**Background**

Laboratories that dispense many samples by hand need a single-channel, variable-volume hand pipette for 100 to 1000 µL. It must work with the 1000 µL disposable tips they already buy. Users hold it for hours, often in gloves, and change the tip after each sample. We plan 30,000 a year.

**Goals**

- Set any volume from 100 to 1000 µL in 5 µL steps, shown in figures on the handle. A setting must not drift in use.
- Deliver within ±2% at 100 µL and ±0.6% at 1000 µL.
- Let the thumb feel where the measured volume ends, then push out the last drop.
- Drop the used tip with the same hand, without touching it.
- Let a service bench correct the delivered volume without changing the figures shown.

**Constraints**

- Thumb travel: at most 18 mm. Thumb force: at most 12 N to the end of the measured volume, and 30 N for emptying or for dropping a tip. The pipette must bear a 35 N push.
- Setting torque: at most 60 N·mm.
- Size without a tip: at most 280 mm long and 30 mm thick, to hang side by side on a rack. Mass: at most 120 g.
- Tip fit: a cone 6.8 mm across its end, widening 0.07 mm per mm over 13 mm. The tip's mouth is 7.4 mm and seats 9 mm up. Its collar is 8.6 mm across (8.4 to 8.8 mm). Tips are pressed on from a rack with about 25 N.
- Only the disposable tip may touch the sample; parts above it meet vapour and occasional splashes.
- The outside is wiped with 70% ethanol. The lower part comes off with one common hand tool and is autoclaved at 121 °C for 20 minutes.
- Factory cost: at most €20, assembled and adjusted.

---

**What the brief fixes**

The tightest volume limits are ±2 µL at 100 µL and ±6 µL at 1000 µL. The thumb may push with 35 N, and a tip goes on with 25 N. Since only the tip may be wetted, a piston moves a cushion of air above the liquid.

**Decisions**

1. **One turn is 50 µL.** Ten clicks a turn then give 5 µL each, and 18 turns span the range. A 1/4-40 screw (0.635 mm pitch) and a 10.1 mm piston sweep 80.1 mm² × 0.635 = 50.9 µL a turn. The surplus allows for the air stretching under the liquid's weight, an estimate to be tested. A 1 mm pitch would need an 8 mm piston and about 20 mm of stroke, over the 18 mm limit before the tip is emptied. Here the measuring stroke is 12.7 mm, and 3 mm more blows out the last drop.

2. **The knob's screw moves the start of the stroke, and the end stays put.** The shaft screws through a nut that slides on three ribs but cannot turn. At rest the nut sits against a floor in the handle. The knob stem stops on a sprung sleeve: that is the first stop. The sleeve then sinks 3 mm to the floor, the second stop. A clip and a shoulder on the shaft end the setting one turn beyond each end of the range.

3. **Two springs make the stop felt.** The return spring gives 5 N at rest at 1000 µL, 7.0 N at the first stop and 7.4 N at the bottom. The seal adds about 1.5 N, so the thumb feels 8.5 N at the first stop. The blow-out spring is preloaded to 12 N, so the force then jumps to about 21 N. At the bottom it is 7.4 + 1.5 + 15.4 = 24 N.

4. **Wheels show the volume.** A scale on the moving stem would be cheaper, but one click lifts the stem only 0.0635 mm, too little to read. Three digit wheels and a drum, 14.9 mm across, turn round the plunger's axis. Flats on the shaft turn the drum and slide through it on each stroke. Its slot has 0.1 mm of play, about 3.3° or 0.5 µL. Eight-tooth pinions carry from wheel to wheel and lock the wheels between carries. They stand on the ejector's side, where the body is already wide, so the handle stays within 30 mm of thickness. Ticks alone would not say which place a wheel stands on, so the wheels carry 0 to 9 and the drum 0 and 5 by turns, 2.4 mm high. The thousands are lowest, so the figures lie on their side and read from the tip toward the knob. Each is underlined: read the wrong way up, 0150 would pass for 0510.

5. **Clicks hold the setting.** Two mirror-image acetal arms, 10 mm long and 1.2 × 4 mm in section, drop into ten notches. At a crest each bends 0.5 mm, as its nose is rounded, and presses with about 2.4 N. With 45° flanks and a friction of 0.2 the clicks take at most 2 × 2.4 × 1.5 × 4.5 = 32 N·mm. Thread and counter add an estimated 10 N·mm.

6. **The seal stands still and the piston slides.** A 10 × 1.5 mm FKM O-ring sits in a 12.78 mm recess. The gap is (12.78 − 10.1) / 2 = 1.34 mm, so the squeeze is 11%. That keeps drag low: even a dry ring, at about 3 N, leaves the return spring 2 N in hand. Both figures are for a nominal cord: its usual ±0.08 mm spreads the squeeze from about 6 to 15%, so drag and tightness must be worked out at both ends, or a closer cord specified. A wide spring holds a bush on the ring with 9 N, so the ring cannot shuttle. The same spring holds up the return spring's support and the counter.

7. **The ejector has its own button.** A third stop on the plunger would add the tip's 14 N to the 24 N already there: 38 N, over the limit. A separate pusher moves a sleeve 8 mm. Its end meets the tip's collar after 2 mm. When centred, the sleeve's 7.9 mm bore overlaps an 8.6 mm collar by 0.35 mm a side and the smallest, 8.4 mm, by 0.25 mm. Its side play on the cone there is 0.24 mm, so the smallest collar leaves almost nothing in hand: the bore must be made narrower before release.

8. **Calibration moves the first stop.** An M20×1 nut sets the sleeve's height, at 80 µL a turn. The screw and counter stay where they are.

9. **Materials follow the autoclave line.** Cone and piston are PVDF, for heat and vapour. The bush, spring support and ejector sleeve are polypropylene, and the springs stainless. The handle is never autoclaved; polypropylene keeps it light and stands ethanol. The counter is acetal with PA6 pinions, so unlike plastics mesh.

10. **Cost decides where we machine.** At 30,000 a year the €20 aim rules out cut metal gears, so all counter wheels are moulded complete with teeth. Close turning is kept for the shaft and the piston's outside.

**How the pieces are made**

- Handle: injection moulded with a core from each end and split sides. The bore has 0.5° of draft and mating parts follow it. The cone's thread is tapped afterwards.
- Grip: TPE moulded over a recess in the handle.
- Window: clear polycarbonate from a polished mould, with slides for its barbs.
- Knob, ejector, counter, bush, support and calibration parts: injection moulded. Gates sit clear of running faces.
- Figures: lasered 0.1 mm deep into the moulded wheels and drum, whose black acetal is a laser-marking grade that turns light under the beam. Moulded in, they would need slides.
- Travelling nut: moulded, then drilled and tapped.
- Cone: moulded with splits for thread and hexagon, leaving the tip's seat without a parting line.
- Piston: moulded, then turned to ±0.02 mm.
- Shaft: turned from 8 mm stainless 303 bar, flats milled.
- Piston rod: cold headed and knurled. Axle: cut from ground wire. Springs: coiled.
- Bought: E-clip, FKM O-ring, NBR friction ring.

**Order of assembly**

1. Mould the grip onto the handle.
2. Screw shaft and travelling nut together, fit the clip, and insert them from below.
3. From above, add blow-out spring, calibration sleeve, and calibration nut with its ring. Press on the stem and snap on the cap.
4. Build the counter at 1000, slide it in from below until its catch snaps, and fit the window.
5. Put return spring and support on the rod; press on the piston.
6. Load the cone with O-ring, bush, wide spring and piston group. Screw it in.
7. Snap in the pusher with its pad and spring, then snap on the sleeve.
8. Test for leaks, weigh water at 20 °C at both 100 and 1000 µL, and adjust so that the two share the error.

**Check against the brief**

- Range and steps: met, 18 × 10 = 180 clicks of 5 µL.
- Volume shown in figures: met, four figures in the window, from 0100 to 1000.
- Setting does not drift: to be tested; the clicks and a self-locking screw hold it.
- Accuracy: to be tested. The piston's tolerance alone is 0.4%, or 4 µL at 1000 µL. Calibration shifts all volumes equally, so up to 3.6 µL remains between the ends. Set right at 1000 µL alone, such a pipette would miss the 2 µL limit at 100 µL. So the adjuster weighs both and shares the error, for example −1 µL at 100 and +2.6 µL at 1000.
- Thumb travel: met, 15.7 mm at 1000 µL and 16.3 mm at the upper end stop.
- Thumb force: met by calculation, 8.5 and 24 N greased, 10 and 26 N with a dry seal. The jump of 12 N between them marks the end of the measured volume.
- 35 N push: to be tested. The stem bears on 21 mm² of the sleeve, at 1.6 MPa.
- Setting torque: to be tested. The sum above gives about 40 N·mm, but it rests on estimated friction.
- Tip fitting and ejection: to be tested. For an estimated 160 N of grip and a friction of 0.12, fitting takes 160 × 0.155 = 25 N. Stripping takes 160 × 0.085 + 2.8 = 16 to 17 N at the button. At a friction of 0.2 these become 38 and 29 N, so a tip might not seat fully at 25 N. The cone would then need a slicker surface, as the brief fixes its shape.
- Length: met, 249 mm at the upper end stop. Thickness: met, under 27 mm. Mass: met, 100 g.
- Tip cone: met, 6.8 mm and 0.07 mm per mm.
- Sample touches only the tip: met in normal use, as air separates it from the piston.
- Service: met, one 13 mm open spanner after the sleeve is pulled off.
- Calibration without changing the figures: met.
- Ethanol and autoclave: to be tested.
- Cost: not costed; prices for parts, moulds, assembly and adjustment must be summed against the €20.

**Trade-offs and open points**

- PVDF grows about 0.012% per kelvin, so 10 K changes 1000 µL by about 2.4 µL. Each pipette is therefore adjusted at 20 °C, and its instructions must say so. With the 2.6 µL above, this takes 5.0 of the 6 µL allowed, so the piston's tolerance must be tightened unless the accuracy tests leave room.
- At the bottom of the stroke the wide spring beats the return spring by only 9.0 − 7.4 = 1.6 N. The usual ±10% on each force can use that up, so this stays open: the wide spring needs more preload.
- The piston must be greased again after autoclaving.
- The figures lie on their side, so the user tilts the pipette to read them.

design.py (build123d, millimetres) builds the pieces and their assembly, and ends with product, the parts list, where each made piece names the folder of its shop programs. Its other words: bodies: what moves as one, the first standing still; joins: how the copies of a body hold; joints: a tree, each at 0 in the pose drawn; holds_by: the pair that keeps a setting, or hand, or load; loose: taken away before the rest moves; stops: copies that meet at the end of a range; couples: gears, screws, belts and cables; followers: pushed along until they touch; springs: their two ends; order: each copy with the way it comes from, and how far; show: about six seconds of the product at work; stands: false if it is held, hung or bolted down; comes_out: pulls right out; pushed: stays until it is moved on; limbs: a latch, tab or flap that bends as part of its piece; yearly: how many are made in a year; spec: the ratings, loads, sizes and flows of such a product; tolerances: datums, sizes and fits that matter, by piece. Part 1 of 2:

FILE: design.py
"""Variable-volume micropipette, 100-1000 µL, upright and set to 1000 µL."""
from functools import cache
from math import acos, cos, degrees, pi, radians, sin, sqrt, tan

from build123d import *


# Names that end in _Z are heights above the handle's foot, but GEAR_Z is above a digit wheel's underside.
FOOT = 94.5  # the handle's foot above the cone's end
DRAFT, PLAY, TIGHT = 0.5, 0.2, 0.08  # degrees; room beside what moves; interference of press fits
LEAN = tan(radians(DRAFT))
GATE_SINK = 0.4  # a gate's scar lies this far below a face that fits or runs
GATE_ROOM = 0.55  # kept free round the counter's wheels, for what is left of their gates
UP = (Align.CENTER, Align.CENTER, Align.MIN)

# Metering: a turn of the screw sweeps 50.9 µL, and draws 50 as the air cushion stretches; a click is 5 µL
PISTON_D, SCREW_D, PITCH = 10.1, 6.35, 0.635  # 1/4-40 UNS
TURNS, CLICKS, BLOW_OUT = 18, 10, 3
STROKE = (TURNS + 2) * PITCH
TRAVEL = STROKE + BLOW_OUT
OVERRUN = PITCH  # the stops lie one turn beyond 100 and 1000 µL

# Handle
BARREL_R, FLAT_X, TOP_Z, TOP_SLOPE = 14, 4.6, 124, 9
FLAT_Y, FACET, HOOK_W = 13.3, 21, 19  # depths and the channel's wedge angle
CHANNEL_Z, BACK_X = 104, (19, 20.3)  # the channel's back at the foot and at its top
HOOK_BROW_X, HOOK_BLEND, HOOK_BACK = -25, 6, [(-35.3, 122.9), (-39.4, 113.5)]
HOOK_MIDDLE = [(-37.9, 113), (-34.5, 120.7), (-30, 124), (-25, 125), (-19.5, 123.5), (-15.5, 119), (-13.6, 112)]
HOOK_SIDE = [(-38.2, 113), (-34.7, 121), (-30, 124.4), (-25, 125.5), (-19, 124.6), (-13, 121.3), (-9.4, 116.5)]
GRIP_Z, GRIP_L, GRIP_X, GRIP_EDGE_X, GRIP_SINK = 79, 69, -19.1, -6, 0.8
WINDOW_Z, PANE, OPENING = 43.8, (10.6, 25.6), (6.4, 24)
PANE_T, LEG_W, LEG_T, LEG_H, LEG_POST, LEG_SLIT = 1.2, OPENING[0] - PLAY, 1, 5, 1.8, 1
LEG_BARB, LEG_BARB_W, LEG_ROOM = 0.4, 1.2, 0.15
CONE_THREAD, FINE, TAP_Z, CONE_SEAT_Z, BORE_R = 24, 1, 13.5, 15.5, 10.9  # M24x1
KEYHOLE = [(4, 9.7), (17.4, 5.4)]  # room for pinions and pusher
CORE_X, CORE_PIN, CORE_PIN_H = 10.2, [(7.2, 7.7), (9.9, 3.8), (9.9, 6.8)], 6  # core-outs beside the pusher's pocket
FLOOR_Z, FLOOR_T = 96.5, 2.5  # the upper stop
RIB_R, RIB_W, RIB_ANGLES = 8.6, 1.8, (90, 180, 270)
POCKET_X, POCKET_W, POCKET_Z, SHELF_T = (11.5, 18.9), 10.9, 72, 2

# Knob and plunger
STEM_D, KNOB_Z, KNOB_D, KNOB_H, KNOB_R, KNOB_FACETS, KNOB_TURN, TOOL_HOLE = 11, 145, 20.6, 9, 3.5, 10, 9, 1.4
FLANGE_D, FLANGE_T, LIP, BEAD, CAP_WALL, DRIVE_RIB = 16.1, 2.4, 0.8, 0.35, 2, (1.6, 3)
REBATE_H = LIP + PLAY  # the cap's bead clicks in under the stem's flange with room to spare
SHAFT_D, SPIGOT_D, SPIGOT_L, RELIEF, CENTRE = 8, 6, 12, 2.5, 0.9
TAIL_D, KEY_AF, KEY_L, KEY_CUTTER = 4.6, 3, 24.5, 4
CLIP_D, CLIP_OUTSIDE, CLIP_T, CLIP_GROOVE = 4, 9, 0.7, 0.8  # DIN 6799
NUT_H, NUT_HUB_R, NUT_FLANGE_T = 2 * SCREW_D, 5.2, 2.8
NUT_Z = FLOOR_Z - NUT_H
CLIP_Z = NUT_Z - OVERRUN
THREAD_Z, SHOULDER_Z = CLIP_Z - 2.5, FLOOR_Z + TURNS * PITCH + OVERRUN

# First stop and calibration
CAL_THREAD, CAL_Z, CAL_H, CAL_SPARE, STOP_T = 20, 116.3, 5.7, 1.5, 1.5  # M20x1
CAL_NECK, PASS_D = 4.8, 9  # the shaft's shoulder passes with 0.5
BRAKE_BORE, BRAKE_SEAT_D, BRAKE_LIP, BRAKE_GROOVE = 16, 16.4, 0.8, 1.9  # the friction ring is squeezed 18%
STOP_Z, STOP_TOP_Z = FLOOR_Z + FLOOR_T + BLOW_OUT, CAL_Z - CAL_NECK
STEM_Z = STOP_Z + STOP_T + STROKE

# Counter: four wheels of ten places
DIGIT, RIM_R, PLACES, WHEELS = 6.4, 7.45, 10, 3
MODULE, WHEEL_TEETH, PINION_TEETH, SHIFT, BACKLASH = 0.7, 20, 8, 0.25, 0.14
AXLE_X, AXLE_D, AXLE_HOLE, AXLE_SEAT = MODULE * (WHEEL_TEETH + PINION_TEETH) / 2, 2, 1.97, 4
ROOT_R, PINION_R, PINION_ROOT_R, JOURNAL_PLAY, END_PLAY, KEY_PLAY = 5.9, 3.4, 2.05, 0.07, 0.3, 0.1
CARRY_H, LOCK_H, BAND_H, GEAR_H = 1.2, 1.1, 2.8, 1.1
WHEEL_Z, PLATE_T, POST_D, POST_BORE, POST_H = 31.2, 1.8, 8.4, 6.2, 23.4
FRAME_Z, DRUM_Z, LID_Z = WHEEL_Z - PLATE_T, WHEEL_Z + WHEELS * DIGIT, WHEEL_Z + (WHEELS + 1) * DIGIT
GEAR_Z = CARRY_H + LOCK_H + BAND_H
PINION_Z, RIB_Z, SHAFT_Z = WHEEL_Z + GEAR_Z + END_PLAY, LID_Z + PLATE_T, WHEEL_Z + POST_H
LATCH_Z, LATCH_W, LATCH_Y, LATCH_TIP_Y, LATCH_H = 47, 4, (8.9, 10.2), 11.3, 3  # the frame's catch in the handle

# Lasered figures: the middles of seven bars and an underline, the bars that make 0 to 9, and the sizes of level and upright bars
FIGURE_BARS = {"a": (0, 1.35), "b": (0.7, 0.825), "c": (0.7, -0.225), "d": (0, -0.75), "e": (-0.7, -0.225), "f": (-0.7, 0.825),
               "g": (0, 0.3), "_": (0, -1.35)}
FIGURES = ("abcdef", "bc", "abdeg", "abcdg", "bcfg", "acdfg", "acdefg", "abc", "abcdefg", "abcdfg")
FIGURE_LEVEL, FIGURE_UPRIGHT, FIGURE_SINK, TICK_H = (1.7, 0.3), (0.3, 1.35), 0.1, 0.4

# Click: two straight arms, mirror images, so that one leads and one trails either way
CLICK_R, CLICK_DEPTH, CLICK_PRELOAD, ARM_L, ARM_T, ARM_H = 4.5, 0.45, 0.15, 10, 1.2, 4
ARM_Y, PAWL_H = CLICK_R + 0.1, PLATE_T + PLAY + ARM_H

# Piston and seal
PISTON_Z, PISTON_L, PISTON_FLOOR, ROD_D, ROD_HEAD, ROD_SEAT = 5, 21, 1.5, 3, (5.2, 1.5), 6
RING_BORE, CORD, SEAL_Z, GLAND_D = 10, 1.5, 7.1, 12.78  # 11% squeeze: 1.5 N of drag greased, 3 N at a friction of 0.3
BOSS_D, BOSS_Z, BUSH_Z, BUSH_T, SPRING_GUIDE_R = 15.4, 10.1, 10.7, 1.2, 6.35
SUPPORT_Z, SUPPORT_T, CUP_R, CUP_FLOOR = 13.8, 1.5, 3.65, 1

# Tip cone
CONE_END_D, CONE_TAPER, CONE_L = 6.8, 0.07, 13  # tip cone 1000
SHANK_R, BELLY_R, BELLY_Z, CONE_WALL, WEB_Z, WAIST_Z = 4.4, 6.3, -9.7, 1.6, 5, 20 - FOOT
HEX_AF, HEX_CORNER_R, HEX_Z = 12.9, 7.25, -6  # for a 13 mm open spanner, below the handle's foot
PILOT_R, PILOT_Z = (CONE_THREAD - FINE - PLAY) / 2, TAP_Z - 0.5  # leads the thread in square

# Disposable tip, to the standard tip 1000: seated, it is 0.03 tight on the cone
TIP_L, TIP_BORE, TIP_SEAT, TIP_COLLAR_D, TIP_COLLAR_H, TIP_WALL = 76, 7.4, 9, 8.6, 10, 0.55
TIP_NOSE_L, TIP_NOSE_BORE, TIP_ORIFICE, TIP_END_D = 22, 4.6, 0.8, 1.4
CONE_HEIGHT = TIP_L - TIP_SEAT  # the cone's end above the floor

# Ejector
SLEEVE_END_Z, SLEEVE_KNEE_Z, SLEEVE_D, SLEEVE_ARM_X, SLEEVE_ARM_T = 11 - FOOT, 71.5 - FOOT, (10.7, 11.8, 18.2), 16.5, 1.3
SLEEVE_ARM_Z = -0.3  # clear of the foot, so that the pusher's catch takes the return
BAR_X, BUTTON_Z, BUTTON_T, BUTTON_X, BUTTON_SLOPE, PAD_T = (12, 18.5), 116.6, 4.6, 27.2, 8, 2
EJECT, SLEEVE_WALL, SLEEVE_BORE, BAR_W, BUTTON_W = 8, 1.25, 7.9, 10, 14
PEG_X, PEG_D, PEG_L, CLAW_X, CLAW = 22.5, 2.5, 2, 14.8, (2.4, 3.7)  # the pad's peg and pair of claws
BLADE_X, BLADE_W, SOCKET_H, LEDGE_Z, TONGUE, BARB = (13.6, 16.6), 9.4, 8, 2.6, (2, 5.2), 0.45
LEAD_H, LEAD_ANGLE = 1.5, 20  # leads the sleeve's socket back into the handle and past the cone's thread
CATCH_L, CATCH_W, CATCH_BARB = 16, 4.2, 0.95  # the pusher's upper stop, under the spring's shelf
SPRING_X = sum(BLADE_X) / 2
PANE_FACE = Plane((0, -FLAT_Y, WINDOW_Z), (1, 0, 0), (0, 1, -LEAN))  # parallel to the bore, so that both legs of the window grip
DECK = Plane((BAR_X[0], 0, BUTTON_Z + BUTTON_T)).rotated((0, BUTTON_SLOPE, 0))  # the button's sloping top

# Springs, of spring-hard wire: wire, outside, active coils, free length, lower seat, upper seat
SPRINGS = {
    "Return spring": (0.5, 5.2, 34, 70.5, SUPPORT_Z + CUP_FLOOR, SHAFT_Z - ROD_HEAD[1]),  # 5 to 7.4 N
    "Blow-out spring": (1.1, 17, 3, 22.5, FLOOR_Z + FLOOR_T, STOP_TOP_Z - STOP_T),  # 12 to 15 N
    "Seal spring": (1, 15, 3, 24.5, BUSH_Z + BUSH_T, FRAME_Z - SUPPORT_T),  # 9 N on the O-ring, more than the return spring
    "Ejector spring": (0.55, 6, 18, 33, POCKET_Z, POCKET_Z + 25),  # 2.2 to 4.4 N
}


def outline(points, plane=Plane.XZ):
    """A face through the points, on XZ (radius, height) of a round piece; a third number rounds that corner."""
    face = Face(Wire.make_polygon([p[:2] for p in points]))
    for u, v, r in (p for p in points if len(p) == 3):
        face = face.fillet_2d(r, [face.vertices().sort_by_distance((u, v))[0]])
    return plane * face


def both_sides(points):
    """The points and their mirror images across the first axis."""
    return [*((u, -v) for u, v in points), *points[::-1]]


def polar(r, angle):
    return r * cos(radians(angle)), r * sin(radians(angle))


def bore_r(z):
    return BORE_R - (z - CONE_SEAT_Z) * LEAN


def post_r(z):
    return POST_D / 2 - 0.05 - (z - WHEEL_Z) * LEAN


def skyline():
    """Side view of the handle's sloping top and the back of its hook."""
    slope, far = tan(radians(TOP_SLOPE)), BACK_X[1] + 10
    with BuildSketch(Plane.XZ) as side:
        with BuildLine():
            top = Line((far, TOP_Z - far * slope), (HOOK_BROW_X, TOP_Z - HOOK_BROW_X * slope))
            brow = TangentArc(top @ 1, HOOK_BACK[0], tangent=top % 1)
            back = TangentArc(brow @ 1, HOOK_BACK[1], tangent=brow % 1)
            Polyline(back @ 1, (HOOK_BACK[1][0], 0), (far, 0), top @ 0)
        make_face()
    return side.sketch


def pusher_room():
    """What is cut from the barrel above the channel, behind the pusher."""
    with BuildPart() as room:
        with BuildSketch(Plane.XY.offset(CHANNEL_Z)), Locations((POCKET_X[0], 0)):
            Rectangle(30, 80, align=(Align.MIN, Align.CENTER))
        extrude(amount=30, taper=-DRAFT)
    return room.part


def grip_lens():
    """The lens that bounds the grip, seen from the side, with draft toward both flats."""
    sag = BARREL_R + GRIP_EDGE_X
    r = (GRIP_L**2 / 4 + sag**2) / (2 * sag)
    with BuildPart() as lens:
        with BuildSketch(Plane.XZ), Locations((GRIP_EDGE_X - r, GRIP_Z)):
            Circle(r - 0.2)
        extrude(amount=BARREL_R + 1, both=True, taper=-1)
        Cylinder(BARREL_R - GRIP_SINK, TOP_Z, align=UP, mode=Mode.SUBTRACT)
    return lens.part


@cache
def handle_form():
    """The handle's outside: finger hook, barrel with two flats, ejector channel."""
    high = TOP_Z + 8
    with BuildPart() as form:
        for z, back in zip((0, CHANNEL_Z), BACK_X):
            with BuildSketch(Plane.XY.offset(z)) as channel:
                x, y = back - 0.5, FLAT_Y - (back - 0.5 - FLAT_X) * tan(radians(FACET))
                with BuildLine():
                    Polyline((x, y), (FLAT_X, FLAT_Y), (0, FLAT_Y), (0, -FLAT_Y), (FLAT_X, -FLAT_Y), (x, -y))
                    ThreePointArc((x, -y), (back, 0), (x, y))
                make_face()
                fillet(channel.vertices().group_by(Axis.X)[-1], 2)
        loft()
        fillet([e for e in form.edges().group_by(Axis.Z)[-1] if e.center().X > POCKET_X[0] - 2], 0.7)
        for y, under in ((-HOOK_W / 2, HOOK_SIDE), (0, HOOK_MIDDLE), (HOOK_W / 2, HOOK_SIDE)):
            with BuildSketch(Plane.XZ.offset(y)):
                with BuildLine():
                    curve = Spline(*under)
                    Polyline(curve @ 1, (-5, under[-1][1]), (-5, high), (-45, high), (-45, under[0][1]), curve @ 0)
                make_face()
        loft()
        with BuildSketch(Plane.YZ.offset(HOOK_BROW_X)), Locations((0, HOOK_BACK[1][1] + 20)):  # rounds the hook's tip
            Rectangle(50, 50)
            RectangleRounded(HOOK_W + 1, 40, 7, mode=Mode.SUBTRACT)
        extrude(amount=-30, mode=Mode.SUBTRACT)
        with BuildSketch():
            Circle(BARREL_R)
            Rectangle(3 * BARREL_R, 2 * FLAT_Y, mode=Mode.INTERSECT)
        extrude(amount=high)
        add(pusher_room(), mode=Mode.SUBTRACT)
        extrude(skyline(), 2 * FLAT_Y, both=True, mode=Mode.INTERSECT)
        root = form.edges().filter_by_position(Axis.X, -BARREL_R - 1, -HOOK_W / 2).filter_by_position(Axis.Z, CHANNEL_Z, TOP_Z)
        fillet(root, HOOK_BLEND)
    return form.part


@cache
def handle_bore():
    """The room that opens at the foot: keyhole with its core-outs, the cone's seat, the bore and three guide ribs."""
    shelf, seat = POCKET_Z - SHELF_T, PILOT_R + 0.05
    with BuildPart() as room:
        extrude(outline(both_sides(KEYHOLE), Plane.XY), FLOOR_Z, dir=(0, 0, 1), taper=DRAFT)
        with BuildSketch(Plane.XY.offset(shelf)), Locations((CORE_X, 0)):
            Rectangle(20, 30, align=(Align.MIN, Align.CENTER))
        extrude(amount=FLOOR_Z - shelf, taper=-DRAFT, mode=Mode.SUBTRACT)
        mirror(extrude(outline(CORE_PIN, Plane.XY.offset(FLOOR_Z)), CORE_PIN_H, dir=(0, 0, 1), taper=DRAFT), Plane.XZ)
        revolve(outline([(0, 0), (seat + CONE_SEAT_Z * LEAN, 0), (seat, CONE_SEAT_Z), (BORE_R, CONE_SEAT_Z),
                         (bore_r(FLOOR_Z), FLOOR_Z), (0, FLOOR_Z)]), Axis.Z)
        for angle in RIB_ANGLES:
            with BuildSketch(Plane.XY.offset(RIB_Z)), PolarLocations(RIB_R + 2, 1, angle):
                Rectangle(4, RIB_W)
            extrude(amount=FLOOR_Z - RIB_Z, taper=-DRAFT, mode=Mode.SUBTRACT)
    return room.part


def handle_dish():
    """A shallow dish beside the calibration nut, which cores out the hook's root."""
    with BuildPart() as dish:
        for z, x, radii in ((CAL_Z + CAL_H, -3, (9, 8)), (TOP_Z + 4, -8, (14, 9))):
            with BuildSketch(Plane.XY.offset(z)), Locations((x, 0)):
                Ellipse(*radii)
        loft()
    return dish.part


def latch_pocket():
    """A blind pocket in the rear wall, opposite the window, for the counter's catch."""
    with BuildPart() as pocket:
        with BuildSketch(Plane.XZ.offset(-LATCH_TIP_Y - PLAY)), Locations((0, LATCH_Z - PLAY)):
            Rectangle(LATCH_W + 1, LATCH_H + 1, align=(Align.CENTER, Align.MIN))
        extrude(amount=LATCH_TIP_Y + FLAT_Y + PLAY)
    return pocket.part


def make_handle(tapped=True):
    r, hole, floor, seat = CAL_THREAD / 2, PASS_D / 2, FLOOR_Z + FLOOR_T, CAL_Z - CAL_SPARE
    with BuildPart() as handle:
        add(handle_form())
        add(grip_lens() & Solid.make_cylinder(BARREL_R + 1, GRIP_Z + GRIP_L / 2), mode=Mode.SUBTRACT)
        add(handle_bore(), mode=Mode.SUBTRACT)
        add(latch_pocket(), mode=Mode.SUBTRACT)
        if tapped:  # the cone's thread
            Cylinder(CONE_THREAD / 2, TAP_Z, align=UP, mode=Mode.SUBTRACT)
        # calibration chamber over the upper stop
        revolve(outline([(0, FLOOR_Z), (hole, FLOOR_Z), (hole, floor), (r - 0.75, floor, 0.6), (r - 0.55, seat),
                         (r, seat), (r, TOP_Z + 5), (0, TOP_Z + 5)]), Axis.Z, mode=Mode.SUBTRACT)
        add(handle_dish(), mode=Mode.SUBTRACT)
        # the pusher's pocket, and the slot for its blade in the spring's shelf
        with BuildSketch(Plane.XY.offset(CHANNEL_Z)), Locations((sum(POCKET_X) / 2, 0)):
            Rectangle(POCKET_X[1] - POCKET_X[0], POCKET_W)
        extrude(amount=POCKET_Z - CHANNEL_Z, taper=DRAFT, mode=Mode.SUBTRACT)
        with Locations((SPRING_X, 0, POCKET_Z - SHELF_T)):
            Box(BLADE_X[1] - BLADE_X[0] + 0.3, BLADE_W + 2 * PLAY, SHELF_T, align=UP, mode=Mode.SUBTRACT)
        # the window's recess and opening
        with BuildSketch(PANE_FACE.offset(PANE_T)):
            Rectangle(PANE[0] + PLAY, PANE[1] + PLAY)
        extrude(amount=-2, mode=Mode.SUBTRACT)
        with BuildSketch(Plane.XZ.offset(FLAT_Y)), Locations((0, WINDOW_Z)):
            Rectangle(*OPENING)
        extrude(amount=-4, mode=Mode.SUBTRACT)
    return handle.part


def make_grip():
    axis = (BARREL_R**2 - GRIP_X**2) / (2 * (GRIP_EDGE_X - GRIP_X))
    low, high, end = GRIP_Z - GRIP_L / 2, GRIP_Z + GRIP_L / 2, -BARREL_R - 0.15
    with BuildPart() as grip:
        with BuildSketch(Plane.XZ):
            with BuildLine():
                ThreePointArc((end, low), (GRIP_X - 0.1, GRIP_Z), (end, high))
                Polyline((end, high), (axis, high), (axis, low), (end, low))
            make_face()
        revolve(axis=Axis((axis, 0, 0), (0, 0, 1)))
        add(grip_lens(), mode=Mode.INTERSECT)
    return grip.part


def window_leg():
    """A leg is slit from the pane but for a post at one end, so that it springs along its width; the barb is at the free end."""
    half, end = OPENING[1] / 2 - 0.05, LEG_W / 2
    back, catch = half - LEG_T, FLAT_Y - sqrt(bore_r(WINDOW_Z)**2 - end**2) + LEG_ROOM
    wall = [(back - LEG_H * LEAN, PANE_T), (half, PANE_T), (half, LEG_H - 0.3), (half - 0.3, LEG_H), (back, LEG_H)]
    barb = [(half, catch), (half + LEG_BARB, catch), (half + LEG_BARB, catch + 0.2), (half, LEG_H - 0.3)]
    with BuildPart() as leg:
        extrude(outline(wall, Plane.YZ), end, both=True)
        extrude(outline(barb, Plane.YZ.offset(end)), LEG_BARB_W, dir=(-1, 0, 0))
        with Locations((LEG_POST, half, PANE_T)):
            Box(LEG_W, 3 * LEG_T, LEG_SLIT, align=UP, mode=Mode.SUBTRACT)
    return leg.part


def make_window():
    leg = window_leg()
    with BuildPart() as window:
        Box(*PANE, PANE_T, align=UP)
        with PolarLocations(0, 2):
            add(leg)
    return window.part


def make_knob_cap():
    r, room, ceiling = KNOB_D / 2 + 0.1, FLANGE_D / 2, KNOB_H - CAP_WALL
    with BuildPart() as cap:
        with BuildSketch():
            RegularPolygon(KNOB_D / 2, KNOB_FACETS, rotation=KNOB_TURN)
        extrude(amount=KNOB_H, taper=1)
        revolve(outline([(0, 0), (r, 0), (r, KNOB_H, KNOB_R), (0, KNOB_H)]), Axis.Z, mode=Mode.INTERSECT)
        # hollow with its snap bead, and the rib that drives the stem
        revolve(outline([(0, 0), (room - 0.1, 0), (room - BEAD, LIP - 0.3), (room - BEAD, LIP), (room, LIP), (room, FLANGE_T + 0.2),
                         (room - 0.3, ceiling, 1.5), (0, ceiling)]), Axis.Z, mode=Mode.SUBTRACT)
        with Locations((0, 0, ceiling - DRIVE_RIB[1])):
            Box(DRIVE_RIB[0], STEM_D + 1, DRIVE_RIB[1], align=UP)
    return cap.part


def make_knob_stem():
    r, rim, seat = STEM_D / 2, FLANGE_D / 2, (SPIGOT_D - TIGHT) / 2
    flange, top = KNOB_Z - STEM_Z, KNOB_Z + KNOB_H - CAP_WALL - STEM_Z
    rebate, back = rim - BEAD - 0.05, flange + FLANGE_T
    with BuildPart() as stem:
        revolve(outline([(seat + 0.3, 0), (r - 0.3, 0), (r, 0.3), (r, flange, 0.3), (rebate, flange), (rebate, flange + REBATE_H),
                         (rim, flange + REBATE_H), (rim, back - 0.8), (rim - 0.5, back), (r, back, 0.3), (r - 0.1, top),
                         (seat + 0.6, top), (seat + 0.3, SPIGOT_L), (seat, SPIGOT_L), (seat, 0.3)]), Axis.Z)
        with Locations((0, 0, top - DRIVE_RIB[1] - PLAY)):  # takes the cap's rib
            Box(DRIVE_RIB[0] + 0.1, STEM_D + 1, DRIVE_RIB[1] + 1, align=UP, mode=Mode.SUBTRACT)
        with Locations((0, 0, flange)), PolarLocations(r + 1.05, 2):  # a tool holds the knob here during calibration
            Cylinder(TOOL_HOLE / 2, FLANGE_T, align=UP, mode=Mode.SUBTRACT)
        with Locations((rim - GATE_SINK + 0.5, 0, flange + REBATE_H)):  # a flat for the gate
            Box(1, STEM_D, FLANGE_T, align=UP, mode=Mode.SUBTRACT)
    return stem.part


def make_plunger_shaft():
    """The spigot has a straight knurl, which drives from the stem."""
    tail, screw, bar, spigot = TAIL_D / 2, SCREW_D / 2, SHAFT_D / 2, SPIGOT_D / 2
    start, groove, shoulder, seat = (z - SHAFT_Z for z in (THREAD_Z, CLIP_Z, SHOULDER_Z, STEM_Z))
    with BuildPart() as shaft:
        revolve(outline([(0, CENTRE), (CENTRE, 0), (tail - 0.3, 0), (tail, 0.3), (tail, start - screw + tail), (screw, start),
                         (screw, groove - CLIP_GROOVE), (CLIP_D / 2, groove - CLIP_GROOVE), (CLIP_D / 2, groove), (screw, groove),
                         (screw, shoulder - RELIEF), (tail, shoulder - RELIEF), (tail, shoulder), (bar - 0.3, shoulder),
                         (bar, shoulder + 0.3), (bar, seat), (spigot, seat), (spigot, seat + SPIGOT_L - 1),
                         (spigot - 0.5, seat + SPIGOT_L), (0, seat + SPIGOT_L)]), Axis.Z)
        with BuildSketch(Plane.YZ), GridLocations(KEY_AF + KEY_CUTTER, 1, 2, 1):  # two flats drive the drum
            SlotCenterToCenter(2 * KEY_L, KEY_CUTTER, rotation=90)
        extrude(amount=bar, both=True, mode=Mode.SUBTRACT)
    return shaft.part


def make_stop_clip():
    with BuildPart() as clip:
        with BuildSketch():
            Circle(CLIP_OUTSIDE / 2)
            Circle(CLIP_D / 2, mode=Mode.SUBTRACT)
            Polygon(*both_sides([(0, 1.7), (5, 2.4)]), align=None, mode=Mode.SUBTRACT)
        extrude(amount=CLIP_T)
    return clip.part


def make_travelling_nut():
    r, swell, under = bore_r(FLOOR_Z) - PLAY, (FLOOR_Z - RIB_Z) * LEAN, NUT_H - NUT_FLANGE_T
    with BuildPart() as nut:
        revolve(outline([(SCREW_D / 2, 0), (NUT_HUB_R, 0), (NUT_HUB_R + 0.1, under, 0.6), (r, under), (r, NUT_H), (SCREW_D / 2, NUT_H)]), Axis.Z)
        for angle in RIB_ANGLES:
            with PolarLocations(RIB_R - swell - PLAY + 2, 1, angle):
                Box(4, RIB_W + 2 * swell + PLAY, NUT_H, align=UP, mode=Mode.SUBTRACT)
        split(bisect_by=Plane.YZ.offset(r - 1), keep=Keep.BOTTOM)  # a flat for the gate
    return nut.part


def make_calibration_nut():
    """A groove in its neck carries the friction ring, which holds the setting while blow-out takes the spring's load off the thread."""
    r, bore, seat, lip = CAL_THREAD / 2, STEM_D / 2 + 0.12, BRAKE_SEAT_D / 2, BRAKE_LIP - CAL_NECK
    neck = [(r - 1.2, -CAL_NECK), (r - 0.9, lip - 0.3), (r - 0.9, lip), (seat, lip), (seat, lip + BRAKE_GROOVE), (r - 0.8, lip + BRAKE_GROOVE), (r - 0.7, -0.15)]
    with BuildPart() as nut:
        revolve(outline([(bore, -CAL_NECK), *neck, (r, 0.5), (r, CAL_H), (bore + 0.4, CAL_H), (bore + 0.1, CAL_H - 0.4)]), Axis.Z)
        with BuildSketch(Plane.XY.offset(CAL_H)), PolarLocations((r + bore) / 2 - 0.2, 8):  # sockets for the tool
            SlotOverall(4, 1.6, rotation=90)
        extrude(amount=-CAL_H, taper=1, mode=Mode.SUBTRACT)
        split(bisect_by=Plane.YZ.offset(r - GATE_SINK), keep=Keep.BOTTOM)  # a flat for the gate
    return nut.part


def make_friction_ring():
    with BuildPart() as ring:
        Torus((BRAKE_BORE + CORD) / 2, CORD / 2)
    return ring.part


def make_calibration_sleeve():
    high, hole, bore, rim = STOP_TOP_Z - STOP_Z, PASS_D / 2, STEM_D / 2 + PLAY, CAL_THREAD / 2 - 0.9
    with BuildPart() as sleeve:
        revolve(outline([(hole, 0), (bore + 1.25, 0), (bore + 1.45, high - STOP_T, 0.25), (rim, high - STOP_T), (rim, high),
                         (bore + 0.2, high), (bore, STOP_T, PLAY), (hole, STOP_T)]), Axis.Z)
        split(bisect_by=Plane.YZ.offset(rim - GATE_SINK), keep=Keep.BOTTOM)  # a flat for the gate
    return sleeve.part


def counter_plate(z):
    """The handle's keyhole at that height less the play, short of the pusher's blade and of the window."""
    with BuildSketch() as plate:
        Polygon(*both_sides(KEYHOLE), align=None)
        offset(amount=-z * LEAN - PLAY, kind=Kind.INTERSECTION)
        Circle(bore_r(z) - PLAY)
        split(bisect_by=Plane.YZ.offset(BLADE_X[0] - 0.3), keep=Keep.BOTTOM)
        split(bisect_by=Plane.XZ.offset(bore_r(z) - 0.8), keep=Keep.BOTTOM)
    return plate.sketch


def make_counter_frame():
    r, through, (inner, outer), catch = bore_r(WHEEL_Z) - PLAY - 0.05, PLATE_T + POST_H, LATCH_Y, LATCH_Z - FRAME_Z
    boss = PINION_Z - WHEEL_Z
    latch = [(inner, PLATE_T), (outer, PLATE_T), (outer, catch), (LATCH_TIP_Y, catch), (LATCH_TIP_Y - 0.02, catch + 0.6),
             (outer - 0.1, catch + LATCH_H), (inner + 0.2, catch + LATCH_H)]
    with BuildPart() as frame:
        extrude(counter_plate(FRAME_Z), PLATE_T, taper=1)
        with BuildSketch(Plane.XY.offset(PLATE_T)):  # walls, open toward the window and the pinions
            Circle(r)
            Circle(r - 2.2, mode=Mode.SUBTRACT)
            Rectangle(9, 3 * r, mode=Mode.SUBTRACT)
            Rectangle(2 * r, 11, align=(Align.MIN, Align.CENTER), mode=Mode.SUBTRACT)
        extrude(amount=LID_Z - WHEEL_Z, taper=DRAFT)
        extrude(outline(latch, Plane.YZ), LATCH_W / 2, both=True)  # keeps the counter in the handle while the cone is off
        with Locations((AXLE_X, 0, 0)):  # the axle's boss, hollowed toward the lowest wheel so that its gate passes
            Cone(PINION_ROOT_R + 0.1, PINION_ROOT_R, PINION_Z - FRAME_Z, align=UP)
        with Locations((0, 0, PLATE_T)):
            Cone(RIM_R + GATE_ROOM - boss * LEAN, RIM_R + GATE_ROOM, boss, align=UP, mode=Mode.SUBTRACT)
        with BuildSketch(Plane.XY.offset(PLATE_T)):  # four straight lands, so that the post's draft adds no play to the wheels
            with PolarLocations(POST_D / 2 - 0.3, 4, 45):
                Rectangle(1, 0.5)
            Circle(POST_D / 2, mode=Mode.INTERSECT)
        extrude(amount=DRUM_Z - WHEEL_Z - 1)
        with Locations((0, 0, PLATE_T)):  # the wheels' post; the return spring works inside it
            Cone(post_r(WHEEL_Z), post_r(SHAFT_Z), POST_H, align=UP)
        Cone(POST_BORE / 2, POST_BORE / 2 - through * LEAN, through, align=UP, mode=Mode.SUBTRACT)
        with Locations((AXLE_X, 0, PLATE_T)):
            Cylinder(AXLE_HOLE / 2, DIGIT, align=UP, mode=Mode.SUBTRACT)
    return frame.part


def make_click_pawl():
    """The counter's lid, pressed on the axle, with two arms that spring into the click ring."""
    nose, end, thrust = CLICK_R - CLICK_DEPTH - CLICK_PRELOAD, -1, PINION_Z + WHEELS * DIGIT + END_PLAY - LID_Z
    arm = [(ARM_L, ARM_Y), (ARM_Y - nose, ARM_Y), (0, nose, 0.25), (nose - ARM_Y, ARM_Y), (end, ARM_Y), (end, ARM_Y + ARM_T), (ARM_L, ARM_Y + ARM_T)]
    with BuildPart() as pawl:
        with BuildSketch():
            add(counter_plate(RIB_Z))
            Circle(CLICK_R + END_PLAY, mode=Mode.SUBTRACT)
            with Locations(((ARM_L + end - PLAY) / 2, 0)), GridLocations(1, 2 * ARM_Y + ARM_T - 1, 1, 2):  # open under the arms
                Rectangle(ARM_L - end + PLAY, ARM_T + 1 + 2 * PLAY, mode=Mode.SUBTRACT)
        extrude(amount=PLATE_T)
        with Locations((ARM_L + 1, 0, 0)):  # the arms' root
            Box(2, 2 * (ARM_Y + ARM_T), PAWL_H, align=UP)
        mirror(extrude(outline(arm, Plane.XY.offset(PAWL_H - ARM_H)), ARM_H, dir=(0, 0, 1)), Plane.XZ)
        with Locations((AXLE_X, 0, thrust)):  # holds the axle, and keeps the pinions down
            Cylinder(PINION_ROOT_R, AXLE_SEAT + 1.5, align=UP)
            Cylinder(AXLE_HOLE / 2, AXLE_SEAT + END_PLAY, align=UP, mode=Mode.SUBTRACT)
    return pawl.part


def make_counter_axle():
    with BuildPart() as axle:
        Cylinder(AXLE_D / 2, PINION_Z - WHEEL_Z + WHEELS * DIGIT + END_PLAY + AXLE_SEAT, align=UP)
    return axle.part


def tooth(teeth, shift, root, tip):
    """One involute tooth of 20 degrees on the x axis."""
    angle = radians(20)
    base, thick = MODULE * teeth / 2 * cos(angle), MODULE * (pi / 2 + 2 * shift * tan(angle)) - BACKLASH / 2

    def flank(r, side):
        a = acos(min(1, base / r))
        return polar(r, side * degrees(thick / (MODULE * teeth) + tan(angle) - angle - tan(a) + a))

    radii = (root - 0.1, (root + 2 * tip) / 3, tip)
    with BuildSketch() as face:
        with BuildLine():
            for side in (1, -1):
                ThreePointArc(*(flank(r, side) for r in radii))
            ThreePointArc(flank(tip, 1), (tip, 0), flank(tip, -1))
            Polyline(flank(radii[0], 1), (root - 0.5, 0), flank(radii[0], -1))
        make_face()
    return face.sketch


def digit_band(top, carries, figures):
    """What drum and wheels share: for each carry two teeth and a notch in the locking rim, and the band with its ticks and figures."""
    step, lock, room = 360 / WHEEL_TEETH, CARRY_H + LOCK_H, BAND_H - TICK_H
    with BuildPart() as band:
        revolve(outline([(0, CARRY_H), (RIM_R, CARRY_H), (RIM_R, lock), (RIM_R - (top - lock) * LEAN, top), (0, top)]), Axis.Z)
        for place, figure in enumerate(figures):  # on their side, to read upward from the thousands
            facing = (*polar(1, 360 / PLACES * place - 90), 0)
            with BuildSketch(Plane((0, 0, lock + room / 2), (0, 0, 1), facing).offset(RIM_R - 0.5)):
                for bar in FIGURES[int(figure)] + "_":
                    with Locations(FIGURE_BARS[bar]):
                        Rectangle(*(FIGURE_UPRIGHT if FIGURE_BARS[bar][0] else FIGURE_LEVEL))
            extrude(amount=1, mode=Mode.SUBTRACT)
        with Locations((0, 0, lock)):  # leaves them only as deep as the laser cuts
            Cylinder(RIM_R - FIGURE_SINK, room, align=UP)
        with BuildSketch(), PolarLocations(0, carries):
            Polygon((1, 0.3), polar(RIM_R + 1, step / 2), polar(RIM_R + 1, 1.5 * step), align=None)
        extrude(amount=lock, mode=Mode.SUBTRACT)
        with BuildSketch():
            Circle(ROOT_R)
            for angle in (step / 2, 1.5 * step):
                with PolarLocations(0, carries, angle):
                    add(tooth(WHEEL_TEETH, -SHIFT, ROOT_R, RIM_R - 0.02))
        extrude(amount=lock)
        with Locations((0, 0, top - TICK_H)), PolarLocations(RIM_R + 0.2, PLACES, -90):
            Box(1, 0.5, 1, align=UP, mode=Mode.SUBTRACT)
        with Locations((RIM_R - GATE_SINK + 0.5, 0, lock)):  # a pocket for the gate
            Box(1, 1, top, align=UP, mode=Mode.SUBTRACT)
    return band.part


def make_digit_wheel():
    """Shows 0 as drawn. At 1000 µL the lowest wheel stands one place on, at 1."""
    with BuildPart() as wheel:
        add(digit_band(GEAR_Z, 1, "0987654321"))
        with BuildSketch(Plane.XY.offset(GEAR_Z)):
            Circle(ROOT_R)
            with PolarLocations(0, WHEEL_TEETH, 180 / WHEEL_TEETH):
                add(tooth(WHEEL_TEETH, -SHIFT, ROOT_R, RIM_R - 0.04))
        extrude(amount=GEAR_H)
        Cylinder(POST_D / 2 + 1.1, DIGIT, align=UP)
        Cylinder(POST_D / 2 + JOURNAL_PLAY, DIGIT, align=UP, mode=Mode.SUBTRACT)
    return wheel.part


def make_drive_drum():
    """The units wheel, with the click ring on top. It carries at every second click, within that one click."""
    band, top = LID_Z - DRUM_Z - END_PLAY, LID_Z - DRUM_Z + PAWL_H
    journal, roof, head = post_r(SHAFT_Z) + JOURNAL_PLAY, SHAFT_Z + END_PLAY - DRUM_Z, ROD_HEAD[0] / 2 + 0.3
    with BuildPart() as drum:
        add(digit_band(band, CLICKS // 2, "05" * (PLACES // 2)))
        # the click ring, whose chamfer spreads the arms as the lid goes on
        revolve(outline([(0, band), (CLICK_R, band), (CLICK_R, top - 0.6), (CLICK_R - 0.7, top), (0, top)]), Axis.Z)
        with BuildSketch(Plane.XY.offset(band)), PolarLocations(CLICK_R - CLICK_DEPTH, CLICKS, 90):
            Polygon((0, 0), (0.7, -0.7), (0.7, 0.7), align=None)
        extrude(amount=top - band, mode=Mode.SUBTRACT)
        # its bore on the post, with a conical roof that clears the rod's head, and the slot for the shaft's flats
        revolve(outline([(0, 0), (journal + roof * LEAN, 0), (journal, roof), (head, roof + OVERRUN), (1, roof + OVERRUN + head - 1),
                         (0, roof + OVERRUN + head - 1)]), Axis.Z, mode=Mode.SUBTRACT)
        with BuildSketch():
            Circle(TAIL_D / 2 + 0.15)
            Rectangle(2 * TAIL_D, KEY_AF + KEY_PLAY, mode=Mode.INTERSECT)
        extrude(amount=top, mode=Mode.SUBTRACT)
    return drum.part


def make_transfer_pinion():
    """Every second tooth is longer, and rides on the rim of the wheel above. The slim neck lets that wheel's gate pass."""
    short = DIGIT - LOCK_H - BAND_H - 2 * END_PLAY
    with BuildPart() as pinion:
        Cylinder(AXLE_X - RIM_R - GATE_ROOM, DIGIT, align=UP)
        Cylinder(PINION_ROOT_R, short + LOCK_H, align=UP)
        for count, start, high in ((PINION_TEETH, 0, short), (PINION_TEETH // 2, 360 / PINION_TEETH, short + LOCK_H)):
            with BuildSketch(), PolarLocations(0, count, start):
                add(tooth(PINION_TEETH, SHIFT, PINION_ROOT_R, PINION_R))
            extrude(amount=high)
        Cylinder(AXLE_D / 2 + JOURNAL_PLAY, DIGIT, align=UP, mode=Mode.SUBTRACT)
    return pinion.part


def make_piston():
    """Moulded, then fine-turned outside: its diameter meters the volume."""
    r, seat, boss = PISTON_D / 2, (ROD_D - TIGHT) / 2, PISTON_FLOOR + ROD_SEAT
    with BuildPart() as piston:
        revolve(outline([(0, 0), (r - 0.4, 0), (r, 0.9), (r, PISTON_L), (r - 1.1, PISTON_L), (r - 1.3, PISTON_FLOOR, 0.4),
                         (seat + 1.1, PISTON_FLOOR, 0.4), (seat + 1, boss), (seat + 0.3, boss), (seat, boss - 0.5),
                         (seat, PISTON_FLOOR), (0, PISTON_FLOOR)]), Axis.Z)
    return piston.part


def make_piston_rod():
    """The lower end has a diamond knurl, which keeps the piston on through autoclaving."""
    long, r, head = SHAFT_Z - PISTON_Z - PISTON_FLOOR, ROD_D / 2, ROD_HEAD[0] / 2
    neck = long - ROD_HEAD[1]
    with BuildPart() as rod:
        revolve(outline([(0, 0), (r - 0.3, 0), (r, 0.5), (r, neck), (head, neck), (head, long, 0.4), (0, long)]), Axis.Z)
    return rod.part


def make_spring_support():
    """A cup for the return spring, hung inside the piston. The seal spring holds it up against the counter's frame."""
    top, r, hole = FRAME_Z - SUPPORT_Z, bore_r(FRAME_Z) - PLAY, ROD_D / 2 + 0.15
    under, ring = top - SUPPORT_T, PISTON_D / 2 + 0.45
    cup = [(CUP_R - 0.78, top), (CUP_R - 0.91, CUP_FLOOR), (hole, CUP_FLOOR), (hole, 0), (CUP_R - 0.13, 0), (CUP_R, under, 0.4)]
    guide = [(ring, under), (ring, under - 2), (SPRING_GUIDE_R, under - 2), (SPRING_GUIDE_R, under)]
    rim = [(r - 1.3, under, 0.4), (r - 1.2, under - 2), (r - 0.1, under - 2), (r, top)]
    with BuildPart() as support:
        revolve(outline(cup + guide + rim), Axis.Z)
    return support.part


def make_seal_bush():
    """Its nose rests on the O-ring and its flange is clear of the cone, so the seal spring keeps the ring from shuttling."""
    bore, r, low, top = (PISTON_D + PLAY) / 2, (GLAND_D - PLAY) / 2, SEAL_Z + CORD - BUSH_Z, BUSH_T + 1.6
    with BuildPart() as bush:
        revolve(outline([(bore, low), (r - 0.03, low), (r, 0), (BOSS_D / 2, 0), (BOSS_D / 2, BUSH_T), (SPRING_GUIDE_R, BUSH_T),
                         (SPRING_GUIDE_R - 0.03, top), (bore + 0.3, top), (bore + 0.05, top - 0.8)]), Axis.Z)
    return bush.part


def make_o_ring():
    with BuildPart() as ring:
        Torus((RING_BORE + CORD) / 2, CORD / 2)
    return ring.part


def make_tip_cone():
    end, r, gland, boss, room = CONE_END_D / 2, CONE_THREAD / 2, GLAND_D / 2, BOSS_D / 2, PISTON_D / 2 + PLAY
    tip_seat = [(end - 0.3, -FOOT), (end + 0.3 * CONE_TAPER / 2, 0.3 - FOOT), (end + CONE_L * CONE_TAPER / 2, CONE_L - FOOT)]
    # shank, threaded ring with its pilot, the O-ring's gland and the bore
    shank = [(SHANK_R, SLEEVE_KNEE_Z), (BELLY_R, BELLY_Z), (BELLY_R + 0.05, HEX_Z), (HEX_CORNER_R, HEX_Z + 1.5), (HEX_CORNER_R, WEB_Z)]
    ring = [(r, WEB_Z), (r, PILOT_Z - 0.6), (PILOT_R, PILOT_Z), (PILOT_R, CONE_SEAT_Z), (r - 2.4, CONE_SEAT_Z), (r - 2.5, SEAL_Z, 0.6)]
    seal = [(boss, SEAL_Z, 0.6), (boss, BOSS_Z), (gland + 0.3, BOSS_Z), (gland, BOSS_Z - 0.6), (gland, SEAL_Z)]
    bore = [(room + 0.15, SEAL_Z), (room, BELLY_Z - 0.3), (SHANK_R - CONE_WALL, SLEEVE_KNEE_Z), (end - 1.3, WAIST_Z), (end - 1.1, -FOOT)]
    with BuildPart() as cone:
        revolve(outline(tip_seat + shank + ring + seal + bore), Axis.Z)
        with BuildSketch(Plane.XY.offset(HEX_Z)):  # six flats for the spanner
            Circle(boss)
            RegularPolygon(HEX_AF / 2, 6, major_radius=False, mode=Mode.SUBTRACT)
        extrude(amount=WEB_Z - HEX_Z, mode=Mode.SUBTRACT)
        with Locations((PILOT_R - GATE_SINK + 0.5, 0, PILOT_Z + 0.5)):  # a flat for the gate
            Box(1, CONE_THREAD, CONE_SEAT_Z, align=UP, mode=Mode.SUBTRACT)
    return cone.part


def make_disposable_tip():
    """Its socket has the cone's taper, and the ejector sleeve pushes on the top of its collar."""
    mouth, collar, nose, shoulder = TIP_BORE / 2, TIP_COLLAR_D / 2, TIP_NOSE_BORE / 2, TIP_L - TIP_COLLAR_H
    bore = [(mouth, TIP_L), (mouth - CONE_L * CONE_TAPER / 2, TIP_L - CONE_L), (nose, TIP_NOSE_L), (TIP_ORIFICE / 2, 0)]
    body = [(TIP_END_D / 2, 0), (nose + TIP_WALL, TIP_NOSE_L), (mouth - TIP_COLLAR_H * CONE_TAPER / 2 + TIP_WALL, shoulder)]
    with BuildPart() as tip:
        revolve(outline([*bore, *body, (collar, shoulder), (collar, TIP_L)]), Axis.Z)
    return tip.part


def make_ejector_sleeve():
    end, knee, top = (d / 2 for d in SLEEVE_D)
    collar, x, under, deck = WEB_Z - 0.5, BLADE_X[0] + TONGUE[0] / 2, SLEEVE_ARM_Z - SLEEVE_ARM_T, Plane.XY.offset(SLEEVE_ARM_Z)
    tube = [(end, SLEEVE_END_Z), (knee, SLEEVE_KNEE_Z), (top, under)]
    bore = [(SLEEVE_BORE / 2, SLEEVE_END_Z), *((r - SLEEVE_WALL, z) for r, z in tube[1:])]  # tip 1000: under its collar's 8.6
    with BuildPart() as sleeve:
        with BuildSketch(deck):
            Circle(top)
            Polygon(*both_sides([(0.8, top - 0.05), (SLEEVE_ARM_X, 7.5)]), align=None)
        extrude(amount=-SLEEVE_ARM_T)
        with BuildSketch(deck), Locations((x, 0)):  # socket for the pusher, and its two webs
            Rectangle(TONGUE[0] + 2.6, BLADE_W + 0.8)
        extrude(amount=SOCKET_H - LEAD_H - SLEEVE_ARM_Z, taper=DRAFT)
        extrude(sleeve.faces().sort_by(Axis.Z)[-1], LEAD_H, taper=LEAD_ANGLE)
        with BuildSketch(deck), Locations((top + 1, 0)), GridLocations(1, BLADE_W - 1.2, 1, 2):
            Rectangle(6, 1.6)
        extrude(amount=collar - SLEEVE_ARM_Z, taper=DRAFT)
        revolve(outline([(0, SLEEVE_END_Z), *tube, (top, SLEEVE_ARM_Z), (top - 0.05, collar), (0, collar)]), Axis.Z)
        revolve(outline([(0, SLEEVE_END_Z), *bore, (top - SLEEVE_WALL + 0.1, collar), (0, collar)]), Axis.Z, mode=Mode.SUBTRACT)
        for wider, depth in ((0.1, SOCKET_H), (2 * BARB + 0.5, under - LEDGE_Z)):  # the step between them takes the barbs
            with BuildSketch(Plane.XY.offset(LEDGE_Z)), Locations((x, 0)):
                Rectangle(TONGUE[0] + PLAY, TONGUE[1] + wider)
            extrude(amount=depth, taper=-DRAFT, mode=Mode.SUBTRACT)
    return sleeve.part


def button_plan(inset):
    long, half = BUTTON_X - BAR_X[0] - inset, BUTTON_W / 2 - inset
    with BuildSketch() as plan:
        Polygon(*both_sides([(inset, half), (long, half - 0.6)]), align=None)
        fillet(plan.vertices().group_by(Axis.X)[-1], 5.5 - inset)
    return plan.sketch


def deck_z(x):
    return DECK.origin.Z - (x - BAR_X[0]) * tan(radians(BUTTON_SLOPE))


def claw_slot():
    """The slot for the pad's claws, through the button into the core-out below it."""
    with BuildPart() as slot:
        with BuildSketch(Plane.XY.offset(BUTTON_Z - 0.1)), Locations((CLAW_X, 0)):
            Rectangle(CLAW[0] + PLAY, CLAW[1] + 0.1)
        extrude(amount=30, taper=-DRAFT)
    return slot.part


def make_ejector_pusher():
    _, coil, *_, seat = SPRINGS["Ejector spring"]
    half, stop, back = TONGUE[1] / 2, POCKET_Z + EJECT, Plane.YZ.offset(BAR_X[0])
    face, shelf = BLADE_X[0], POCKET_Z - SHELF_T
    catch = [(face, shelf - CATCH_L), (face + TONGUE[0], shelf - CATCH_L), (face + TONGUE[0], shelf), (face - CATCH_BARB, shelf),
             (face - CATCH_BARB, shelf - 1), (face, shelf - 3.4)]
    with BuildPart() as pusher:
        with BuildSketch(Plane.XY.offset(BUTTON_Z)), Locations((BAR_X[0], 0)):
            add(button_plan(0))
        extrude(amount=BUTTON_T + 1)
        split(bisect_by=DECK, keep=Keep.BOTTOM)
        split(bisect_by=Plane((BAR_X[0], 0, BUTTON_Z)).rotated((0, -1, 0)), keep=Keep.TOP)
        fillet([e for face in pusher.faces().sort_by(SortBy.AREA)[-2:] for e in face.edges() if e.center().X > BAR_X[0] + 1], 0.9)
        with BuildSketch(back), Locations((0, stop)):
            Rectangle(BAR_W, BUTTON_Z + 1 - stop, align=(Align.CENTER, Align.MIN))
        extrude(amount=BAR_X[1] - BAR_X[0], taper=DRAFT)
        # blade and forked foot, whose barbs let the sleeve be pulled off
        with Locations((SPRING_X, 0, SOCKET_H)):
            Box(BLADE_X[1] - BLADE_X[0], BLADE_W, stop + 1 - SOCKET_H, align=UP)
        with BuildSketch(Plane.YZ.offset(BLADE_X[0])):
            prong = [(SOCKET_H, half), (LEDGE_Z, half), (LEDGE_Z - 0.3, half + BARB), (LEDGE_Z - 0.6, half + BARB), (LEDGE_Z - 2.5, half - 0.4)]
            Polygon(*both_sides(prong)[::-1], align=None, rotation=90)
            SlotOverall(2 * SOCKET_H - 0.2, 2, rotation=90, mode=Mode.SUBTRACT)
        extrude(amount=TONGUE[0], dir=(1, 0, 0))
        # the spring's window, and in it the catch, which snaps under the handle's shelf for good
        with BuildSketch(back), Locations((0, seat)):
            Rectangle(coil + 0.3, seat - shelf + CATCH_L - 0.5, align=(Align.CENTER, Align.MAX))
        extrude(amount=BAR_W, taper=-DRAFT, mode=Mode.SUBTRACT)
        extrude(outline(catch), CATCH_W / 2, both=True)
        # a core-out above the window, and the pad's holes
        with BuildSketch(back), Locations((0, seat + 2)):
            RectangleRounded(BAR_W - 4, BUTTON_Z - seat - 2, 0.6, align=(Align.CENTER, Align.MIN))
        extrude(amount=BAR_X[1] - BAR_X[0] - 2, taper=1, mode=Mode.SUBTRACT)
        add(claw_slot(), mode=Mode.SUBTRACT)
        with Locations((PEG_X, 0, deck_z(PEG_X) - PEG_L - PLAY)):
            Cylinder((PEG_D - TIGHT) / 2, 2 * PEG_L, align=UP, mode=Mode.SUBTRACT)
    return pusher.part


def make_ejector_pad():
    half, root, catch = CLAW[1] / 2, deck_z(CLAW_X) + 0.5, BUTTON_Z - PLAY
    claw = [(half - 1.3, root), (half - 1.2, catch - 1.5), (half - 0.2, catch - 1.5), (half + BARB, catch - 0.3), (half + BARB, catch), (half, catch), (half, root)]
    with BuildPart() as pad:
        with BuildSketch(DECK) as plan:
            add(button_plan(1))
            fillet(plan.vertices().group_by(Axis.X)[0], 2)
        extrude(amount=PAD_T, taper=12)
        fillet(pad.faces().sort_by(Axis(DECK.origin, DECK.z_dir))[-1].edges(), 1.3)
        # two claws hold it, and a tight peg locates its front
        mirror(extrude(outline(claw, Plane.YZ.offset(CLAW_X)), CLAW[0] / 2, both=True), Plane.XZ)
        with Locations((PEG_X, 0, deck_z(PEG_X) - PEG_L)):
            Cylinder(PEG_D / 2, PEG_L + 0.5, align=UP)
    return pad.part


def coil_spring(name):
    wire, outside, _, _, low, high = SPRINGS[name]
    with BuildPart() as tube:
        Cylinder(outside / 2, high - low, align=UP)
        Cylinder(outside / 2 - wire, high - low, align=UP, mode=Mode.SUBTRACT)
    return tube.part


def make_return_spring():
    return coil_spring("Return spring")


def make_blow_out_spring():
    return coil_spring("Blow-out spring")


def make_seal_spring():
    return coil_spring("Seal spring")


def make_ejector_spring():
    return coil_spring("Ejector spring")


def at(z, x=0, y=0):
    """A point of the product, from a height above the handle's foot."""
    return [x, y, CONE_HEIGHT + FOOT + z]

if __name__ == "__main__":
    wheel, pinion = make_digit_wheel(), make_transfer_pinion()
    assembly = Compound(children=[
        Location(at(0)) * make_handle(),  # Handle-1
        Location(at(0)) * make_grip(),  # Grip-1
        Location(at(0)) * PANE_FACE.location * make_window(),  # Window-1
        Location(at(KNOB_Z)) * make_knob_cap(),  # Knob cap-1
        Location(at(STEM_Z)) * make_knob_stem(),  # Knob stem-1
        Location(at(SHAFT_Z)) * make_plunger_shaft(),  # Plunger shaft-1
        Location(at(CLIP_Z - CLIP_T)) * make_stop_clip(),  # Stop clip-1
        Location(at(NUT_Z)) * make_travelling_nut(),  # Travelling nut-1
        Location(at(CAL_Z)) * make_calibration_nut(),  # Calibration nut-1
        Location(at(STOP_TOP_Z + BRAKE_LIP + BRAKE_GROOVE / 2)) * make_friction_ring(),  # Friction ring-1
        Location(at(STOP_Z)) * make_calibration_sleeve(),  # Calibration sleeve-1
        Location(at(FLOOR_Z + FLOOR_T)) * make_blow_out_spring(),  # Blow-out spring-1
        Location(at(FRAME_Z)) * make_counter_frame(),  # Counter frame-1
        Location(at(WHEEL_Z, AXLE_X)) * make_counter_axle(),  # Counter axle-1
        *[Location(at(WHEEL_Z + k * DIGIT), (0, 0, 0 if k else 360 / PLACES)) * wheel for k in range(WHEELS)],  # Digit wheel
        *[Location(at(PINION_Z + k * DIGIT, AXLE_X)) * pinion for k in range(WHEELS)],  # Transfer pinion
        Location(at(DRUM_Z)) * make_drive_drum(),  # Drive drum-1
        Location(at(LID_Z)) * make_click_pawl(),  # Click pawl-1
        Location(at(PISTON_Z)) * make_piston(),  # Piston-1
        Location(at(PISTON_Z + PISTON_FLOOR)) * make_piston_rod(),  # Piston rod-1
        Location(at(SUPPORT_Z + CUP_FLOOR)) * make_return_spring(),  # Return spring-1
        Location(at(SUPPORT_Z)) * make_spring_support(),  # Spring support-1
        Location(at(BUSH_Z + BUSH_T)) * make_seal_spring(),  # Seal spring-1
        Location(at(BUSH_Z)) * make_seal_bush(),  # Seal bush-1
        Location(at(SEAL_Z + CORD / 2)) * make_o_ring(),  # O-ring-1
        Location(at(0)) * make_tip_cone(),  # Tip cone-1
        Location(at(0)) * make_ejector_pusher(),  # Ejector pusher-1
        Location(at(0)) * make_ejector_pad(),  # Ejector pad-1
        Location(at(POCKET_Z, SPRING_X)) * make_ejector_spring(),  # Ejector spring-1
        Location(at(0)) * make_ejector_sleeve(),  # Ejector sleeve-1
        Location(at(TIP_SEAT - TIP_L - FOOT)) * make_disposable_tip(),  # Disposable tip-1
    ])

WHITE, ORANGE, BLACK, STEEL, POM = "#f0f0ee plastic", "#f26a1b plastic", "black plastic", "stainless steel", "acetal (POM)"
ABOVE, BELOW = [0, 0, 1], [0, 0, -1]
MADE = {
    ("PP", WHITE): ["Handle", "Spring support", "Seal bush", "Ejector pusher", "Ejector sleeve"],
    ("PP", ORANGE): ["Knob cap", "Ejector pad"], ("TPE", ORANGE): ["Grip"], ("PC", "clear"): ["Window"],
    (POM, WHITE): ["Knob stem", "Travelling nut", "Calibration nut", "Calibration sleeve"],
    (POM, BLACK): ["Counter frame", "Click pawl", "Digit wheel", "Drive drum"], ("PA6", BLACK): ["Transfer pinion"],
    ("PVDF", BLACK): ["Piston", "Tip cone"],
    ("stainless steel 303", STEEL): ["Plunger shaft"], ("stainless steel 304", STEEL): ["Counter axle", "Piston rod", *SPRINGS],
}
THREADS = {  # male, diameter, pitch, from, to
    "Handle": [(False, CONE_THREAD, FINE, 0, TAP_Z), (False, CAL_THREAD, FINE, CAL_Z - CAL_SPARE, CAL_Z + CAL_H)],
    "Tip cone": [(True, CONE_THREAD, FINE, WEB_Z, PILOT_Z)], "Calibration nut": [(True, CAL_THREAD, FINE, 0, CAL_H)],
    "Travelling nut": [(False, SCREW_D, PITCH, 0, NUT_H)],
    "Plunger shaft": [(True, SCREW_D, PITCH, THREAD_Z - SHAFT_Z, SHOULDER_Z - RELIEF - SHAFT_Z)],
}
pieces = {name: {"folder": name.lower().replace(" ", "_").replace("-", "_"), "material": material, "finish": finish}
          for (material, finish), names in MADE.items() for name in names}
for name, threads in THREADS.items():
    pieces[name]["threads"] = [{"male": male, "d": d, "pitch": pitch, "from": [0, 0, low], "to": [0, 0, high]} for male, d, pitch, low, high in threads]
pieces["Stop clip"] = {"bought": f"DIN6799 {CLIP_D}", "finish": STEEL}
pieces["O-ring"] = {"bought": f"ORING {RING_BORE}x{CORD} FKM 60 Shore A, with silicone grease", "material": "rubber FKM"}
pieces["Friction ring"] = {"bought": f"ORING {BRAKE_BORE}x{CORD}", "material": "rubber NBR"}
pieces["Disposable tip"] = {"bought": "pipette tip 1000 µL", "material": "PP medical", "finish": "clear", "grams": 0.7, "prop": True}


def hinge(name, x=0):
    return {"name": name, "type": "hinge", "on": "frame", "moves": name, "at": at(WHEEL_Z, x), "axis": ABOVE}


def slide(name, moves, travel, x=0, back=0):
    return {"name": name, "type": "slide", "on": "frame", "moves": moves, "at": at(FLOOR_Z, x), "axis": BELOW, "range": [-back, travel]}
